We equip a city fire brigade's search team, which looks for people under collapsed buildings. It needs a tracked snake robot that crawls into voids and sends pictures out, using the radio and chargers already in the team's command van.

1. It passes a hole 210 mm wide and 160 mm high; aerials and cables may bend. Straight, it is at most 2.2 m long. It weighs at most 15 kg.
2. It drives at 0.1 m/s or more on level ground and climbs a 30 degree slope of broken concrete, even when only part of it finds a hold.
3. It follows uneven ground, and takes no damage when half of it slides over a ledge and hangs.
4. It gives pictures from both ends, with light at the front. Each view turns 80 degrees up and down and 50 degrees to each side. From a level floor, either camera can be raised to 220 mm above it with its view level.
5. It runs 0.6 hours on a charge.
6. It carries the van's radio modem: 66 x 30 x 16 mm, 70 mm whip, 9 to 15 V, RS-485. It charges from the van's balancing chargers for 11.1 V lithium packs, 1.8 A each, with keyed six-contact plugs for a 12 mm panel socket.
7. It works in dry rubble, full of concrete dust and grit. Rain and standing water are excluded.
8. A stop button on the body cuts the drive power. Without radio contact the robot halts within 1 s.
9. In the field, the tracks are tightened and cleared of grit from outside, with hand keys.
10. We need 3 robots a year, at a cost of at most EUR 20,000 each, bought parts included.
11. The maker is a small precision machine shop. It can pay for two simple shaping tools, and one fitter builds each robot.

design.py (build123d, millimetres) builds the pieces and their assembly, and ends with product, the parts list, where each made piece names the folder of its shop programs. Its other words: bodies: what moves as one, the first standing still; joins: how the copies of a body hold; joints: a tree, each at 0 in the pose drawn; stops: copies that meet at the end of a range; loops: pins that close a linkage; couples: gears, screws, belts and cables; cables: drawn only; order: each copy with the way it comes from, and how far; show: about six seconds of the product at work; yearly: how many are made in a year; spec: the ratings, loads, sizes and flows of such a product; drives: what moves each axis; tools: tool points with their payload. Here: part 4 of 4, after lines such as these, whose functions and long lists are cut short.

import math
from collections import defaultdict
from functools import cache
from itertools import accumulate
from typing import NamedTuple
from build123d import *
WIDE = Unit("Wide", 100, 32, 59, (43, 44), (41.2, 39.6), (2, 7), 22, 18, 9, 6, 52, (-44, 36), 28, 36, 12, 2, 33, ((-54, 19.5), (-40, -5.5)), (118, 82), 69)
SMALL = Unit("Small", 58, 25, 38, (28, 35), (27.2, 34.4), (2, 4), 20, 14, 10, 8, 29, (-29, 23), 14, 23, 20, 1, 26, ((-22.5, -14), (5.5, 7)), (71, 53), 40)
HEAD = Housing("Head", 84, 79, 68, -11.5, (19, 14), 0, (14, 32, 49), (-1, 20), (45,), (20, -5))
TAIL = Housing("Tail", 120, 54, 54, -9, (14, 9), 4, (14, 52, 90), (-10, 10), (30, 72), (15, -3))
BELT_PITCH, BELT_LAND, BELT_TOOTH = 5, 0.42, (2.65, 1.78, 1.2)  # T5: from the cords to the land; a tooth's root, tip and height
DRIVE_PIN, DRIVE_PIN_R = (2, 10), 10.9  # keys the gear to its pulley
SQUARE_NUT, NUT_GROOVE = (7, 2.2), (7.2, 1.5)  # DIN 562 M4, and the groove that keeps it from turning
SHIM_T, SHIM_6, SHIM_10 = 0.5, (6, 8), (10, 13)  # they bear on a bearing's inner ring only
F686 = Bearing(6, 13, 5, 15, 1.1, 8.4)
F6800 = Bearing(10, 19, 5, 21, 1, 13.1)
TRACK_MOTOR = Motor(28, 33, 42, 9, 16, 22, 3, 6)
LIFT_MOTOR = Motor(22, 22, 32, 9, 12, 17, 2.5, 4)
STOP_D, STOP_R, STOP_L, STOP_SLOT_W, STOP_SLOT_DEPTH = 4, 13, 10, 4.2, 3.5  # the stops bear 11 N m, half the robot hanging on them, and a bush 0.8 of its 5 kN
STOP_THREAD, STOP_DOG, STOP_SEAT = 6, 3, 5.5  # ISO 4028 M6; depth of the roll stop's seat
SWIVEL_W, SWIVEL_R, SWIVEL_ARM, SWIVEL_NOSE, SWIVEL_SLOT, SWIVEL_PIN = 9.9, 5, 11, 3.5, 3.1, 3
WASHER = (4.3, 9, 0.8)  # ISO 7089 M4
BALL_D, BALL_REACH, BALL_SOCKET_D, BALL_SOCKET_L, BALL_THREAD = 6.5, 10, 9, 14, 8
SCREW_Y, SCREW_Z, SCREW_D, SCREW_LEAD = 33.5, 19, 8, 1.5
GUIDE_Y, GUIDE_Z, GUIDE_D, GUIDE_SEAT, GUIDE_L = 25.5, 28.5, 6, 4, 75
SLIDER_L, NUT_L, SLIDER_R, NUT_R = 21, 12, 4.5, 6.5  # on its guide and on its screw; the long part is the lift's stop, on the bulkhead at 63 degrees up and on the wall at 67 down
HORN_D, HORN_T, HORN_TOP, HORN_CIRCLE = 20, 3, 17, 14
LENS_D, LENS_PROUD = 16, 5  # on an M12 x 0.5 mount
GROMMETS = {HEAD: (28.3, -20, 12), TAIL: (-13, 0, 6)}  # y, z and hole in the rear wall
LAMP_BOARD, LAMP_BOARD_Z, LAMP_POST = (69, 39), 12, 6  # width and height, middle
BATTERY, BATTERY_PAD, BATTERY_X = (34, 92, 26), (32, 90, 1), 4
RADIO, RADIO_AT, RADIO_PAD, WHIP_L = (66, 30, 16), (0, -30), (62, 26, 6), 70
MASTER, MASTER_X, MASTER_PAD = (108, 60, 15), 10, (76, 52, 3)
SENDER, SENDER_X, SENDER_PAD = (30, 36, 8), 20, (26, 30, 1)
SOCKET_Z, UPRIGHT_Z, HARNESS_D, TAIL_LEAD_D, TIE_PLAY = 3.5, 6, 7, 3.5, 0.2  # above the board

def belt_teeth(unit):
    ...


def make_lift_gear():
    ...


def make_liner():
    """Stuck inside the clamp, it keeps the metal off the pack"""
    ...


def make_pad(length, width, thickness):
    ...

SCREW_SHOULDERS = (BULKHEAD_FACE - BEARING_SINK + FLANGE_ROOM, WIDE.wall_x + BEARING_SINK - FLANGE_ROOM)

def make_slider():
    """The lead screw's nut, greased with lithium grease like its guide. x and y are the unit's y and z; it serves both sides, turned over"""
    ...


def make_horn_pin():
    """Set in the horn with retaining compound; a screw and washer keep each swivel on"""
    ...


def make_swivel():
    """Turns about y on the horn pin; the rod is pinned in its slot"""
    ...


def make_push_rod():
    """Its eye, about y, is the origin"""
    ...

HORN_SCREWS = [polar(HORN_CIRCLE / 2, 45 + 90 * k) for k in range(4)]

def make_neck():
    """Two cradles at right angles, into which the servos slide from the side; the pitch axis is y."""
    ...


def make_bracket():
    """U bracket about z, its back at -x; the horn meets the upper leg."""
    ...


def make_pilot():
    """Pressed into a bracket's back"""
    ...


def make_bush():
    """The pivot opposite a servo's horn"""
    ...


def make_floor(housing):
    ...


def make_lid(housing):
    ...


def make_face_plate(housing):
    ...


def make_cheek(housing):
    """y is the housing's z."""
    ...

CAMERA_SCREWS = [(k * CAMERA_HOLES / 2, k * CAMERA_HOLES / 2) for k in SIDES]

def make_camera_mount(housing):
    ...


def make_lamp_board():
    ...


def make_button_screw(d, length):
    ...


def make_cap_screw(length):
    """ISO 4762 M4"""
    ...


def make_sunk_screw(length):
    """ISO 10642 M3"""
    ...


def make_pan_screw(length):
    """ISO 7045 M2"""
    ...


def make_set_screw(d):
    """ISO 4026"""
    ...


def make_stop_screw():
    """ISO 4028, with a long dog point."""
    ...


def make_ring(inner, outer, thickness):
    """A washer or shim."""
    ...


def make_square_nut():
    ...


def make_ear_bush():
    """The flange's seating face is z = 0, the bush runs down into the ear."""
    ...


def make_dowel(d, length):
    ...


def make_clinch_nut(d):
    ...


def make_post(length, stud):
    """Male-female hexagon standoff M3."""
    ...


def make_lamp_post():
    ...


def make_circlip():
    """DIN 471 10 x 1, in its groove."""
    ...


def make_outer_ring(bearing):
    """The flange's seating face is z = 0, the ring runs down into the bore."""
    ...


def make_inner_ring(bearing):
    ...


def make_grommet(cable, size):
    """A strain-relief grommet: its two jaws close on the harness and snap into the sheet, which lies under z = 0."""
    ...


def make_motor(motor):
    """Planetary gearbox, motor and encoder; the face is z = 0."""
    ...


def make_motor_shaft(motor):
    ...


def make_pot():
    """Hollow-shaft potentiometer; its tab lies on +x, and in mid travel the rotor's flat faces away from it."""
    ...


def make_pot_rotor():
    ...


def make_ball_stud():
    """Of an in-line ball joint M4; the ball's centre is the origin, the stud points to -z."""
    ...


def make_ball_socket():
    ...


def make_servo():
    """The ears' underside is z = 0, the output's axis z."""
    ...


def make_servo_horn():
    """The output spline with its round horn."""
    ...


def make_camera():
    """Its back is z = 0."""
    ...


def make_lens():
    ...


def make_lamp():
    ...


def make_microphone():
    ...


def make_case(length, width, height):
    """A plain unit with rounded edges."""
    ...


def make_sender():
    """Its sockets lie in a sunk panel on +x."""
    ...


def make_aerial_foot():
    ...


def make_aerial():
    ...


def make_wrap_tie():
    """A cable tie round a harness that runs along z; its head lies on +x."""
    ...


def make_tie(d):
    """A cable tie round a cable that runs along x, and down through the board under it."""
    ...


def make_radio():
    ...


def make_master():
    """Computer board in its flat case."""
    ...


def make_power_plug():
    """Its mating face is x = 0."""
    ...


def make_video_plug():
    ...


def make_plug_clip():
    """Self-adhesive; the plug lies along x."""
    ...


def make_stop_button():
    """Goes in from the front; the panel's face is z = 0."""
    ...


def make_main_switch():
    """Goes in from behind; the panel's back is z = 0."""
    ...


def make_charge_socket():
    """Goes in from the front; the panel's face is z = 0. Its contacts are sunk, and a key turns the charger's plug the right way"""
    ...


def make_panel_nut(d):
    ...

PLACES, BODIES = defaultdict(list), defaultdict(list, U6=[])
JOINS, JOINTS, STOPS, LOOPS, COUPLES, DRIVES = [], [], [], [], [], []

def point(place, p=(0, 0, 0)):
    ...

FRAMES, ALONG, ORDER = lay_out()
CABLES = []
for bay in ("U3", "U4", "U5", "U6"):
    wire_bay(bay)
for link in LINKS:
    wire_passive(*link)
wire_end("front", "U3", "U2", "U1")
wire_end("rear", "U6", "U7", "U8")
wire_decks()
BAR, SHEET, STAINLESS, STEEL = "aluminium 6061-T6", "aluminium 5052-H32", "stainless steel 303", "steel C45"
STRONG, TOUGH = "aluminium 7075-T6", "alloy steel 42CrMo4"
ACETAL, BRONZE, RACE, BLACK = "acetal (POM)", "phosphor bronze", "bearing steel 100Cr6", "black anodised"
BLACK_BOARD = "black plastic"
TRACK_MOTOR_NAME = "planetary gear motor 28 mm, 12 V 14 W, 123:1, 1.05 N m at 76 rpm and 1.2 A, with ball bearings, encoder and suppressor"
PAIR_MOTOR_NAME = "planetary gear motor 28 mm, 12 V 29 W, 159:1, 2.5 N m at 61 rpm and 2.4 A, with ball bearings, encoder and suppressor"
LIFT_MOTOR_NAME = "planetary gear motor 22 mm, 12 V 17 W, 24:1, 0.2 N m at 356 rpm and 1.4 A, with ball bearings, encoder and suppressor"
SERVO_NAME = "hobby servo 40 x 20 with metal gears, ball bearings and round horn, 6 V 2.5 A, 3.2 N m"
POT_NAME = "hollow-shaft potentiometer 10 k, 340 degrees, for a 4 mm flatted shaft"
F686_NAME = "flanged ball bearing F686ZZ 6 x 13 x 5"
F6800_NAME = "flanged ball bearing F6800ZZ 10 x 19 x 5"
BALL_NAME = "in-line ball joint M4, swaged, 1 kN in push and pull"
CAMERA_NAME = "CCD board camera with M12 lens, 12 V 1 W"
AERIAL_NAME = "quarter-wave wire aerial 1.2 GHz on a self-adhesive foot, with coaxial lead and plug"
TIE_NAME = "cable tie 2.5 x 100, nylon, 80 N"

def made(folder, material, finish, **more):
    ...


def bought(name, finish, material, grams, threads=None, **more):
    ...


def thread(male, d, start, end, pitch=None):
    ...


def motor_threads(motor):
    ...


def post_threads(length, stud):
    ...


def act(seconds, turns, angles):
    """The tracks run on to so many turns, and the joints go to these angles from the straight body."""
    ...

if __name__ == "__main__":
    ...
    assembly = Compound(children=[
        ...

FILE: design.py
        *[place * make_slider() for place in PLACES["Slider"]],  # Slider
        *[place * make_lift_gear() for place in PLACES["Lift gear"]],  # Lift gear
        *[place * make_swivel() for place in PLACES["Swivel"]],  # Swivel
        *[place * make_horn_pin() for place in PLACES["Horn pin"]],  # Horn pin
        *[place * make_push_rod() for place in PLACES["Push rod"]],  # Push rod
        *[place * make_neck() for place in PLACES["Neck"]],  # Neck
        *[place * make_bracket() for place in PLACES["Servo bracket"]],  # Servo bracket
        *[place * make_pilot() for place in PLACES["Bracket spigot"]],  # Bracket spigot
        *[place * make_bush() for place in PLACES["Pivot bush"]],  # Pivot bush
        *[place * make_lid(HEAD) for place in PLACES["Head lid"]],  # Head lid
        *[place * make_floor(HEAD) for place in PLACES["Head floor"]],  # Head floor
        *[place * make_face_plate(HEAD) for place in PLACES["Head face"]],  # Head face
        *[place * make_cheek(HEAD) for place in PLACES["Head cheek"]],  # Head cheek
        *[place * make_camera_mount(HEAD) for place in PLACES["Head camera mount"]],  # Head camera mount
        *[place * make_lid(TAIL) for place in PLACES["Tail lid"]],  # Tail lid
        *[place * make_floor(TAIL) for place in PLACES["Tail floor"]],  # Tail floor
        *[place * make_face_plate(TAIL) for place in PLACES["Tail face"]],  # Tail face
        *[place * make_cheek(TAIL) for place in PLACES["Tail cheek"]],  # Tail cheek
        *[place * make_camera_mount(TAIL) for place in PLACES["Tail camera mount"]],  # Tail camera mount
        *[place * make_lamp_board() for place in PLACES["Lamp board"]],  # Lamp board
        *[place * make_motor(TRACK_MOTOR) for place in PLACES["Track motor"]],  # Track motor
        *[place * make_motor_shaft(TRACK_MOTOR) for place in PLACES["Track motor shaft"]],  # Track motor shaft
        *[place * make_motor(TRACK_MOTOR) for place in PLACES["Pair motor"]],  # Pair motor
        *[place * make_motor_shaft(TRACK_MOTOR) for place in PLACES["Pair motor shaft"]],  # Pair motor shaft
        *[place * make_motor(LIFT_MOTOR) for place in PLACES["Lift motor"]],  # Lift motor
        *[place * make_motor_shaft(LIFT_MOTOR) for place in PLACES["Lift motor shaft"]],  # Lift motor shaft
        *[place * make_servo() for place in PLACES["Servo"]],  # Servo
        *[place * make_servo_horn() for place in PLACES["Servo horn"]],  # Servo horn
        *[place * make_pot() for place in PLACES["Potentiometer"]],  # Potentiometer
        *[place * make_pot_rotor() for place in PLACES["Potentiometer rotor"]],  # Potentiometer rotor
        *[place * make_outer_ring(F686) for place in PLACES["Bearing 6 outer ring"]],  # Bearing 6 outer ring
        *[place * make_inner_ring(F686) for place in PLACES["Bearing 6 inner ring"]],  # Bearing 6 inner ring
        *[place * make_outer_ring(F6800) for place in PLACES["Bearing 10 outer ring"]],  # Bearing 10 outer ring
        *[place * make_inner_ring(F6800) for place in PLACES["Bearing 10 inner ring"]],  # Bearing 10 inner ring
        *[place * make_ear_bush() for place in PLACES["Ear bush"]],  # Ear bush
        *[place * make_ring(*SHIM_6, SHIM_T) for place in PLACES["Shim 6"]],  # Shim 6
        *[place * make_ring(*SHIM_10, SHIM_T) for place in PLACES["Shim 10"]],  # Shim 10
        *[place * make_ball_stud() for place in PLACES["Ball stud"]],  # Ball stud
        *[place * make_ball_socket() for place in PLACES["Ball socket"]],  # Ball socket
        *[place * make_camera() for place in PLACES["Camera"]],  # Camera
        *[place * make_lens() for place in PLACES["Camera lens"]],  # Camera lens
        *[place * make_lamp() for place in PLACES["Lamp"]],  # Lamp
        *[place * make_microphone() for place in PLACES["Microphone"]],  # Microphone
        *[place * make_case(*BATTERY) for place in PLACES["Battery"]],  # Battery
        *[place * make_pad(*BATTERY_PAD) for place in PLACES["Battery pad"]],  # Battery pad
        *[place * make_liner() for place in PLACES["Clamp liner"]],  # Clamp liner
        *[place * make_radio() for place in PLACES["Radio"]],  # Radio
        *[place * make_master() for place in PLACES["Master"]],  # Master
        *[place * make_sender() for place in PLACES["Video sender"]],  # Video sender
        *[place * make_pad(*RADIO_PAD) for place in PLACES["Radio pad"]],  # Radio pad
        *[place * make_pad(*MASTER_PAD) for place in PLACES["Master pad"]],  # Master pad
        *[place * make_pad(*SENDER_PAD) for place in PLACES["Video sender pad"]],  # Video sender pad
        *[place * make_power_plug() for place in PLACES["Power plug"]],  # Power plug
        *[place * make_video_plug() for place in PLACES["Video plug"]],  # Video plug
        *[place * make_plug_clip() for place in PLACES["Plug clip"]],  # Plug clip
        *[place * make_aerial_foot() for place in PLACES["Aerial foot"]],  # Aerial foot
        *[place * make_aerial() for place in PLACES["Aerial"]],  # Aerial
        *[place * make_stop_button() for place in PLACES["Stop button"]],  # Stop button
        *[place * make_main_switch() for place in PLACES["Main switch"]],  # Main switch
        *[place * make_charge_socket() for place in PLACES["Charge socket"]],  # Charge socket
        *[place * make_panel_nut(12) for place in PLACES["Panel nut M12"]],  # Panel nut M12
        *[place * make_panel_nut(6) for place in PLACES["Panel nut M6"]],  # Panel nut M6
        *[place * make_post(WIDE.post, 8) for place in PLACES["Deck post 12"]],  # Deck post 12
        *[place * make_post(SMALL.post, 6) for place in PLACES["Deck post 20"]],  # Deck post 20
        *[place * make_lamp_post() for place in PLACES["Lamp post"]],  # Lamp post
        *[place * make_circlip() for place in PLACES["Circlip"]],  # Circlip
        *[place * make_grommet(HARNESS_D, GROMMETS[HEAD][2]) for place in PLACES["Head grommet"]],  # Head grommet
        *[place * make_grommet(TAIL_LEAD_D, GROMMETS[TAIL][2]) for place in PLACES["Tail grommet"]],  # Tail grommet
        *[place * make_clinch_nut(4) for place in PLACES["Clinch nut M4"]],  # Clinch nut M4
        *[place * make_clinch_nut(3) for place in PLACES["Clinch nut M3"]],  # Clinch nut M3
        *[place * make_square_nut() for place in PLACES["Square nut M4"]],  # Square nut M4
        *[place * make_ring(*WASHER) for place in PLACES["Washer M4"]],  # Washer M4
        *[place * make_dowel(GUIDE_D, GUIDE_L) for place in PLACES["Guide rod"]],  # Guide rod
        *[place * make_dowel(STOP_D, STOP_L) for place in PLACES["Stop pin"]],  # Stop pin
        *[place * make_stop_screw() for place in PLACES["Stop screw"]],  # Stop screw
        *[place * make_tie(HARNESS_D) for place in PLACES["Harness tie"]],  # Harness tie
        *[place * make_tie(TAIL_LEAD_D) for place in PLACES["Lead tie"]],  # Lead tie
        *[place * make_wrap_tie() for place in PLACES["Wrap tie"]],  # Wrap tie
        *[place * make_dowel(SWIVEL_PIN, 2 * SWIVEL_R) for place in PLACES["Dowel 3x10"]],  # Dowel 3x10
        *[place * make_dowel(*DRIVE_PIN) for place in PLACES["Dowel 2x10"]],  # Dowel 2x10
        *[place * make_button_screw(4, 45) for place in PLACES["Button screw M4x45"]],  # Button screw M4x45
        *[place * make_button_screw(4, 35) for place in PLACES["Button screw M4x35"]],  # Button screw M4x35
        *[place * make_button_screw(4, 8) for place in PLACES["Button screw M4x8, thread lock"]],  # Button screw M4x8, thread lock
        *[place * make_button_screw(3, 6) for place in PLACES["Button screw M3x6, thread lock"]],  # Button screw M3x6, thread lock
        *[place * make_button_screw(3, 5) for place in PLACES["Button screw M3x5, thread lock"]],  # Button screw M3x5, thread lock
        *[place * make_button_screw(2.5, 10) for place in PLACES["Button screw M2.5x10"]],  # Button screw M2.5x10
        *[place * make_button_screw(2.5, 6) for place in PLACES["Button screw M2.5x6"]],  # Button screw M2.5x6
        *[place * make_button_screw(2.5, 5) for place in PLACES["Button screw M2.5x5"]],  # Button screw M2.5x5
        *[place * make_button_screw(2.5, 4) for place in PLACES["Button screw M2.5x4"]],  # Button screw M2.5x4
        *[place * make_cap_screw(12) for place in PLACES["Cap screw M4x12"]],  # Cap screw M4x12
        *[place * make_cap_screw(20) for place in PLACES["Cap screw M4x20"]],  # Cap screw M4x20
        *[place * make_sunk_screw(10) for place in PLACES["Countersunk screw M3x10"]],  # Countersunk screw M3x10
        *[place * make_sunk_screw(6) for place in PLACES["Countersunk screw M3x6"]],  # Countersunk screw M3x6
        *[place * make_pan_screw(4) for place in PLACES["Pan screw M2x4"]],  # Pan screw M2x4
        *[place * make_pan_screw(3) for place in PLACES["Pan screw M2x3"]],  # Pan screw M2x3
        *[place * make_set_screw(4) for place in PLACES["Set screw M4x4, thread lock"]],  # Set screw M4x4, thread lock
        *[place * make_set_screw(3) for place in PLACES["Set screw M3x4, thread lock"]],  # Set screw M3x4, thread lock
    ])

product = {
    "name": "Tracked snake rescue robot",
    "yearly": 3,
    "pieces": {
        "Wide outer plate": made("wide_outer_plate", BAR, BLACK),
        "Small outer plate": made("small_outer_plate", BAR, BLACK),
        "Side hatch": made("side_hatch", BAR, BLACK),
        "Wide inner plate": made("wide_inner_plate", BAR, BLACK),
        "Small motor plate": made("small_motor_plate", BAR, BLACK),
        "Small inner plate": made("small_inner_plate", BAR, BLACK),
        "Wide wall": made("wide_wall", BAR, BLACK),
        "Wide deck": made("wide_deck", SHEET, BLACK),
        "Wide belly": made("wide_belly", STRONG, BLACK),
        "Wide axle": made("wide_axle", STAINLESS, "stainless steel"),
        "Wide roller": made("wide_roller", ACETAL, "black plastic"),
        "Wide sleeve": made("wide_sleeve", BAR, BLACK),
        "Wide tension roller": made("wide_tension_roller", ACETAL, "black plastic"),
        "Wide idler": made("wide_idler", ACETAL, "white plastic"),
        "Wide tread": made("wide_tread", "rubber", "black rubber"),
        "Wide drive board": made("wide_drive_board", "FR4", BLACK_BOARD),
        "Wide belt": bought(f"timing belt T5-{belt_teeth(WIDE) * BELT_PITCH} x {WIDE.belt}, steel cords", "black rubber", "rubber", 30),
        "Wide pulley": made("wide_pulley", BAR, "aluminium"),
        "Small wall": made("small_wall", BAR, BLACK),
        "Small deck": made("small_deck", SHEET, BLACK),
        "Small belly": made("small_belly", STRONG, BLACK),
        "Small axle": made("small_axle", STAINLESS, "stainless steel"),
        "Small roller": made("small_roller", ACETAL, "black plastic"),
        "Small sleeve": made("small_sleeve", BAR, BLACK),
        "Small tension roller": made("small_tension_roller", ACETAL, "black plastic"),
        "Small idler": made("small_idler", ACETAL, "white plastic"),
        "Small tread": made("small_tread", "rubber", "black rubber"),
        "Small drive board": made("small_drive_board", "FR4", BLACK_BOARD),
        "Small belt": bought(f"timing belt T5-{belt_teeth(SMALL) * BELT_PITCH} x {SMALL.belt}, steel cords", "black rubber", "rubber", 19),
        "Small pulley": made("small_pulley", BAR, "aluminium"),
        "Socket wall": made("socket_wall", BAR, BLACK),
        "Switch deck": made("switch_deck", SHEET, BLACK),
        "Battery clamp": made("battery_clamp", SHEET, "aluminium"),
        "Window film": made("window_film", "PET", "black plastic"),
        "Wide gear guard": made("wide_gear_guard", "PA12", "black plastic"),
        "Motor gear guard": made("motor_gear_guard", "PA12", "black plastic"),
        "Small gear guard": made("small_gear_guard", "PA12", "black plastic"),
        "Stay": made("stay", BAR, BLACK),
        "Top shoe": made("top_shoe", ACETAL, "black plastic"),
        "Low shoe": made("low_shoe", ACETAL, "black plastic"),
        "Track gear": made("track_gear", STEEL, "blackened steel"),
        "Pinion": made("pinion", TOUGH, "blackened steel"),
        "Motor gear": made("motor_gear", TOUGH, "blackened steel"),
        "Countershaft": made("countershaft", STAINLESS, "stainless steel"),
        "Pitch fork": made("pitch_fork", STRONG, BLACK),
        "Roll fork": made("roll_fork", STRONG, BLACK),
        "Roll stub": made("roll_stub", STRONG, BLACK),
        "Cross": made("cross", BAR, BLACK),
        "Pivot pin": made("pivot_pin", TOUGH, "blackened steel"),
        "Sensor pin": made("sensor_pin", TOUGH, "blackened steel"),
        "Yaw pin": made("yaw_pin", TOUGH, "blackened steel"),
        "Lift wall": made("lift_wall", BAR, BLACK),
        "Bulkhead": made("bulkhead", BAR, BLACK),
        "Lift fork": made("lift_fork", BAR, BLACK),
        "Yaw fork": made("yaw_fork", BAR, BLACK),
        "Lift cross": made("lift_cross", STRONG, BLACK),
        "Lead screw": made("lead_screw", STAINLESS, "stainless steel", threads=[thread(True, SCREW_D, (0, 0, SCREW_SHOULDERS[0]), (0, 0, SCREW_SHOULDERS[1]), SCREW_LEAD)]),
        "Slider": made("slider", BRONZE, "bronze", threads=[thread(False, SCREW_D, (SCREW_Y, SCREW_Z, -NUT_L / 2), (SCREW_Y, SCREW_Z, NUT_L / 2), SCREW_LEAD)]),
        "Lift gear": made("lift_gear", STEEL, "blackened steel"),
        "Swivel": made("swivel", BRONZE, "bronze"),
        "Horn pin": made("horn_pin", TOUGH, "blackened steel"),
        "Push rod": made("push_rod", STAINLESS, "stainless steel"),
        "Neck": made("neck", BAR, "aluminium"),
        "Servo bracket": made("servo_bracket", SHEET, "aluminium"),
        "Bracket spigot": made("bracket_spigot", BAR, "aluminium"),
        "Pivot bush": made("pivot_bush", BRONZE, "bronze"),
        "Head lid": made("head_lid", SHEET, BLACK),
        "Head floor": made("head_floor", SHEET, BLACK),
        "Head face": made("head_face", SHEET, BLACK),
        "Head cheek": made("head_cheek", BAR, BLACK),
        "Head camera mount": made("head_camera_mount", SHEET, BLACK),
        "Tail lid": made("tail_lid", SHEET, BLACK),
        "Tail floor": made("tail_floor", SHEET, BLACK),
        "Tail face": made("tail_face", SHEET, BLACK),
        "Tail cheek": made("tail_cheek", BAR, BLACK),
        "Tail camera mount": made("tail_camera_mount", SHEET, BLACK),
        "Lamp board": made("lamp_board", "FR4", BLACK_BOARD),
        "Track motor": bought(TRACK_MOTOR_NAME, "steel", STEEL, 170, motor_threads(TRACK_MOTOR)),
        "Track motor shaft": bought(TRACK_MOTOR_NAME, "steel", STEEL, 5),
        "Pair motor": bought(PAIR_MOTOR_NAME, "steel", STEEL, 205, motor_threads(TRACK_MOTOR)),
        "Pair motor shaft": bought(PAIR_MOTOR_NAME, "steel", STEEL, 5),
        "Lift motor": bought(LIFT_MOTOR_NAME, "steel", STEEL, 95, motor_threads(LIFT_MOTOR)),
        "Lift motor shaft": bought(LIFT_MOTOR_NAME, "steel", STEEL, 2),
        "Servo": bought(SERVO_NAME, "black plastic", "PA6", 62),
        "Servo horn": bought(SERVO_NAME, "aluminium", BAR, 3, [thread(False, 3, (*p, HORN_TOP), (*p, HORN_TOP - HORN_T)) for p in HORN_SCREWS]),
        "Potentiometer": bought(POT_NAME, "black plastic", "PA6", 5),
        "Potentiometer rotor": bought(POT_NAME, "black plastic", "PA6", 0.5),
        "Bearing 6 outer ring": bought(F686_NAME, "steel", RACE, 2.1),
        "Bearing 6 inner ring": bought(F686_NAME, "steel", RACE, 1),
        "Bearing 10 outer ring": bought(F6800_NAME, "steel", RACE, 4.2),
        "Bearing 10 inner ring": bought(F6800_NAME, "steel", RACE, 2.1),
        "Ear bush": bought("flanged composite bush 6 x 8 x 7, flange 12", "tin-plated steel", "mild steel S235", 1.6),
        "Shim 6": bought("shim ring 6 x 8 x 0.5, stainless", "stainless steel", "stainless steel 304", 0.1),
        "Shim 10": bought("shim ring 10 x 13 x 0.5, stainless", "stainless steel", "stainless steel 304", 0.2),
        "Ball stud": bought(BALL_NAME, "steel", STEEL, 3, [thread(True, 4, (0, 0, -BALL_REACH), (0, 0, -BALL_REACH - BALL_THREAD))]),
        "Ball socket": bought(BALL_NAME, "steel", STEEL, 4, [thread(False, 4, (0, 0, BALL_SOCKET_L), (0, 0, BALL_SOCKET_L - BALL_THREAD))]),
        "Camera": bought(CAMERA_NAME, "black plastic", "ABS", 32, [thread(False, 2, (*p, 0), (*p, 4)) for p in CAMERA_SCREWS]),
        "Camera lens": bought(CAMERA_NAME, "#3a1420 glass", "glass", 0.2),
        "Lamp": bought("white LED 8 mm, 3.1 V 60 mA", "white plastic", "acrylic", 0.6),
        "Microphone": bought("electret microphone 9.7 mm, 3 V", "blackened steel", BAR, 1),
        "Battery": bought("lithium polymer battery 3S 11.1 V 1.8 Ah 25 C, with protection board, thermistor, 15 A fuse, XT30 plug and a charging and balancing lead", "#2a3f6e plastic", "PVC", 150),
        "Battery pad": bought("double-sided adhesive foam pad 32 x 90 x 1", "black foam", "foam", 0.4),
        "Clamp liner": bought("self-adhesive foam tape 22 x 1.5, 86 long", "black foam", "foam", 0.3),
        "Radio": bought("radio modem 429 MHz with whip aerial, RS-485, 9 to 15 V 0.5 W", "black plastic", "ABS", 45),
        "Master": bought("single-board controller in its case, RS-485 and serial port, 9 to 15 V 2 W", "blackened steel", BAR, 85),
        "Video sender": bought("video and sound transmitter 1.2 GHz with two inputs, a select line and an aerial socket, 9 to 15 V 1 W", "aluminium", BAR, 16),
        "Radio pad": bought("self-adhesive foam pad 62 x 26 x 6", "black foam", "foam", 1.5),
        "Master pad": bought("self-adhesive foam pad 76 x 52 x 3", "black foam", "foam", 2),
        "Video sender pad": bought("self-adhesive foam pad 26 x 30 x 1", "black foam", "foam", 0.2),
        "Power plug": bought("keyed plug, 4 poles, for supply and RS-485, 12 V 5 A", "white plastic", "PA6", 3),
        "Video plug": bought("phono plug and socket for the camera's video", "black plastic", "PVC", 7),
        "Plug clip": bought("self-adhesive cable clip 12 mm", "white plastic", "PA6", 0.6),
        "Aerial foot": bought(AERIAL_NAME, "white plastic", "PA6", 1),
        "Aerial": bought(AERIAL_NAME, "black plastic", "brass C260", 0.8),
        "Stop button": bought("latching mushroom stop switch 12 mm, 1 NC, 30 V 2 A", "#c0281e plastic", "PA6", 10, [thread(True, 12, (0, 0, 0), (0, 0, -12), 0.75)]),
        "Main switch": bought("miniature toggle switch with side lugs, 28 V 5 A", "chrome", "PA6", 5, [thread(True, 6, (0, 0, 0), (0, 0, 7), 0.75)]),
        "Charge socket": bought("keyed round panel socket 12 mm, 6 female contacts, 30 V 3 A, for a balancing charger", "chrome", "brass C360", 6, [thread(True, 12, (0, 0, 0), (0, 0, -7), 0.75)]),
        "Panel nut M12": bought("panel nut M12x0.75", "chrome", "brass C360", 1, [thread(False, 12, (0, 0, 0), (0, 0, 2), 0.75)]),
        "Panel nut M6": bought("panel nut M6x0.75", "chrome", "brass C360", 0.4, [thread(False, 6, (0, 0, 0), (0, 0, 2), 0.75)]),
        "Deck post 12": bought("hexagon standoff M3 x 12, male-female", "aluminium", BAR, 0.9, post_threads(WIDE.post, 8)),
        "Deck post 20": bought("hexagon standoff M3 x 20, male-female", "aluminium", BAR, 1.4, post_threads(SMALL.post, 6)),
        "Lamp post": bought("hexagon standoff M2.5 x 6", "brass", "brass C360", 0.5, [thread(False, 2.5, (0, 0, 0), (0, 0, LAMP_POST))]),
        "Circlip": bought("external circlip DIN 471 10 x 1", "blackened steel", "spring steel", 0.4, flexible=True),
        "Head grommet": bought("split strain-relief grommet for a 12 mm hole and a 7 mm cable, 2 mm panel", "black plastic", "PA6", 0.9),
        "Tail grommet": bought("split strain-relief grommet for a 6 mm hole and a 3.5 mm cable, 2 mm panel", "black plastic", "PA6", 0.3),
        "Clinch nut M4": {"bought": "CLINCH M4"},
        "Clinch nut M3": {"bought": "CLINCH M3"},
        "Square nut M4": bought("square nut DIN 562 M4, stainless", "stainless steel", "stainless steel 304", 0.6, [thread(False, 4, (0, 0, 0), (0, 0, SQUARE_NUT[1]))]),
        "Washer M4": {"bought": "ISO7089 M4", "finish": "stainless steel"},
        "Guide rod": bought(f"hardened linear shaft 6 h6 x {GUIDE_L}", "steel", RACE, 16),
        "Stop pin": bought("hardened dowel pin 4 m6 x 10, steel, ISO 8734", "steel", RACE, 1),
        "Stop screw": bought("set screw with dog point ISO 4028 M6 x 10, 45H, thread lock", "blackened steel", TOUGH, 1.3, [thread(True, STOP_THREAD, (0, 0, 0), (0, 0, STOP_DOG - STOP_L))]),
        "Harness tie": bought(TIE_NAME, "white plastic", "PA6", 0.2, flexible=True),
        "Lead tie": bought(TIE_NAME, "white plastic", "PA6", 0.2, flexible=True),
        "Wrap tie": bought(TIE_NAME, "white plastic", "PA6", 0.2, flexible=True),
        "Dowel 3x10": {"bought": "ISO2338 3x10"},
        "Dowel 2x10": {"bought": "ISO2338 2x10"},
        "Button screw M4x45": {"bought": "ISO7380 M4x45", "finish": "stainless steel"},
        "Button screw M4x35": {"bought": "ISO7380 M4x35", "finish": "stainless steel"},
        "Button screw M4x8, thread lock": {"bought": "ISO7380 M4x8", "finish": "stainless steel"},
        "Button screw M3x6, thread lock": {"bought": "ISO7380 M3x6", "finish": "stainless steel"},
        "Button screw M3x5, thread lock": {"bought": "ISO7380 M3x5", "finish": "stainless steel"},
        "Button screw M2.5x10": {"bought": "ISO7380 M2.5x10", "finish": "stainless steel"},
        "Button screw M2.5x6": {"bought": "ISO7380 M2.5x6", "finish": "stainless steel"},
        "Button screw M2.5x5": {"bought": "ISO7380 M2.5x5", "finish": "stainless steel"},
        "Button screw M2.5x4": {"bought": "ISO7380 M2.5x4", "finish": "stainless steel"},
        "Cap screw M4x12": {"bought": "ISO4762 M4x12", "finish": "stainless steel"},
        "Cap screw M4x20": {"bought": "ISO4762 M4x20", "finish": "stainless steel"},
        "Countersunk screw M3x10": {"bought": "ISO10642 M3x10", "finish": "stainless steel"},
        "Countersunk screw M3x6": {"bought": "ISO10642 M3x6", "finish": "stainless steel"},
        "Pan screw M2x4": {"bought": "ISO7045 M2x4", "finish": "stainless steel"},
        "Pan screw M2x3": {"bought": "ISO7045 M2x3", "finish": "stainless steel"},
        "Set screw M4x4, thread lock": {"bought": "ISO4026 M4x4", "finish": "stainless steel"},
        "Set screw M3x4, thread lock": {"bought": "ISO4026 M3x4", "finish": "stainless steel"},
    },
    "bodies": dict(BODIES),
    "joins": JOINS,
    "joints": JOINTS,
    "stops": STOPS,
    "loops": LOOPS,
    "couples": COUPLES,
    "drives": DRIVES,
    "tools": [{"on": f"Camera-{k}", "at": point(FRAMES[unit], (housing.length + LENS_PROUD, 0, housing.lens_z)), "payload_kg": 0} for k, unit, housing in ((1, "U1", HEAD), (2, "U8", TAIL))],
    # Supply: four 11.1 V packs feed one bus, each through a 15 A fuse, a MOSFET that the main switch opens, and an ideal diode, so that no pack can charge another.
    # Each controller reads its pack's voltage; a suppressor diode on the bus takes what the motors give back.
    # Charging: each pack's own 6-core lead (plus, minus, two cell taps, thermistor) ends in its unit's charge socket, for a balancing charger at 1.8 A.
    # Each harness that leaves a wide drive board lies behind a 7 A fuse; it has three cores each for bus and ground, 9 A on its 11-way XH plugs. An end of the robot takes 6.5 A at most.
    # Motor rail, 11.1 V, 10 A a board: from the bus through a MOSFET on each drive board; the stop button on U5's deck opens the line that holds them all on.
    # The lines of main switch and stop are common to the boards; each gate hangs on its line by a diode, so that no board can hold another's MOSFET on.
    # Logic rail, 5 V, 0.2 A: a regulator on each drive board, for controller, RS-485, encoders and potentiometers.
    # Servo rail, 6 V, 5 A: a step-down converter on each small drive board, fed from the motor rail, for two servos of 2.5 A.
    # Track motors (1.2 A, limit 3 A) and lift motors (1.4 A, limit 2 A): a DRV8871 each; pair motors (2.4 A, limit 3 A): a DRV8874. Their 6-core leads also bring back the encoders.
    # Potentiometers: 3-core leads to the nearest board's analogue inputs. Servos: 3-core leads to the small board's timer outputs.
    # Cameras, lamps and microphones: bus voltage through the camera leads. Their signals reach the video sender in U2, the tail's by a link on U7 and a screened core of the harnesses.
    # U2's controller selects the sender's input; a coaxial lead runs from the sender to the aerial on the deck.
    # Master (on U4) and radio (on U3): bus voltage and RS-485 by 4-core leads with 4-pole plugs. The boards halt their drives 0.5 s after the last command.
    "cables": CABLES,
    "order": ORDER,
    "show": [
        act(1.5, 1, {}),
        act(1.5, 2, {"J3 yaw": 25, "J4 yaw": -25, "J5 yaw": 25, "front swing": -30, "rear swing": 30, "front pan": -50}),
        act(1.5, 2, {"front lift": -50, "front tilt": 50, "front pan": 50}),
        act(1.5, 2, {"rear lift": -58, "rear tilt": -85, "rear pan": 30}),
        act(1, 3, {}),
    ],
    "spec": {"grams": 12000, "volts": 11.1, "watts": 90, "run_hours": 0.6},
}
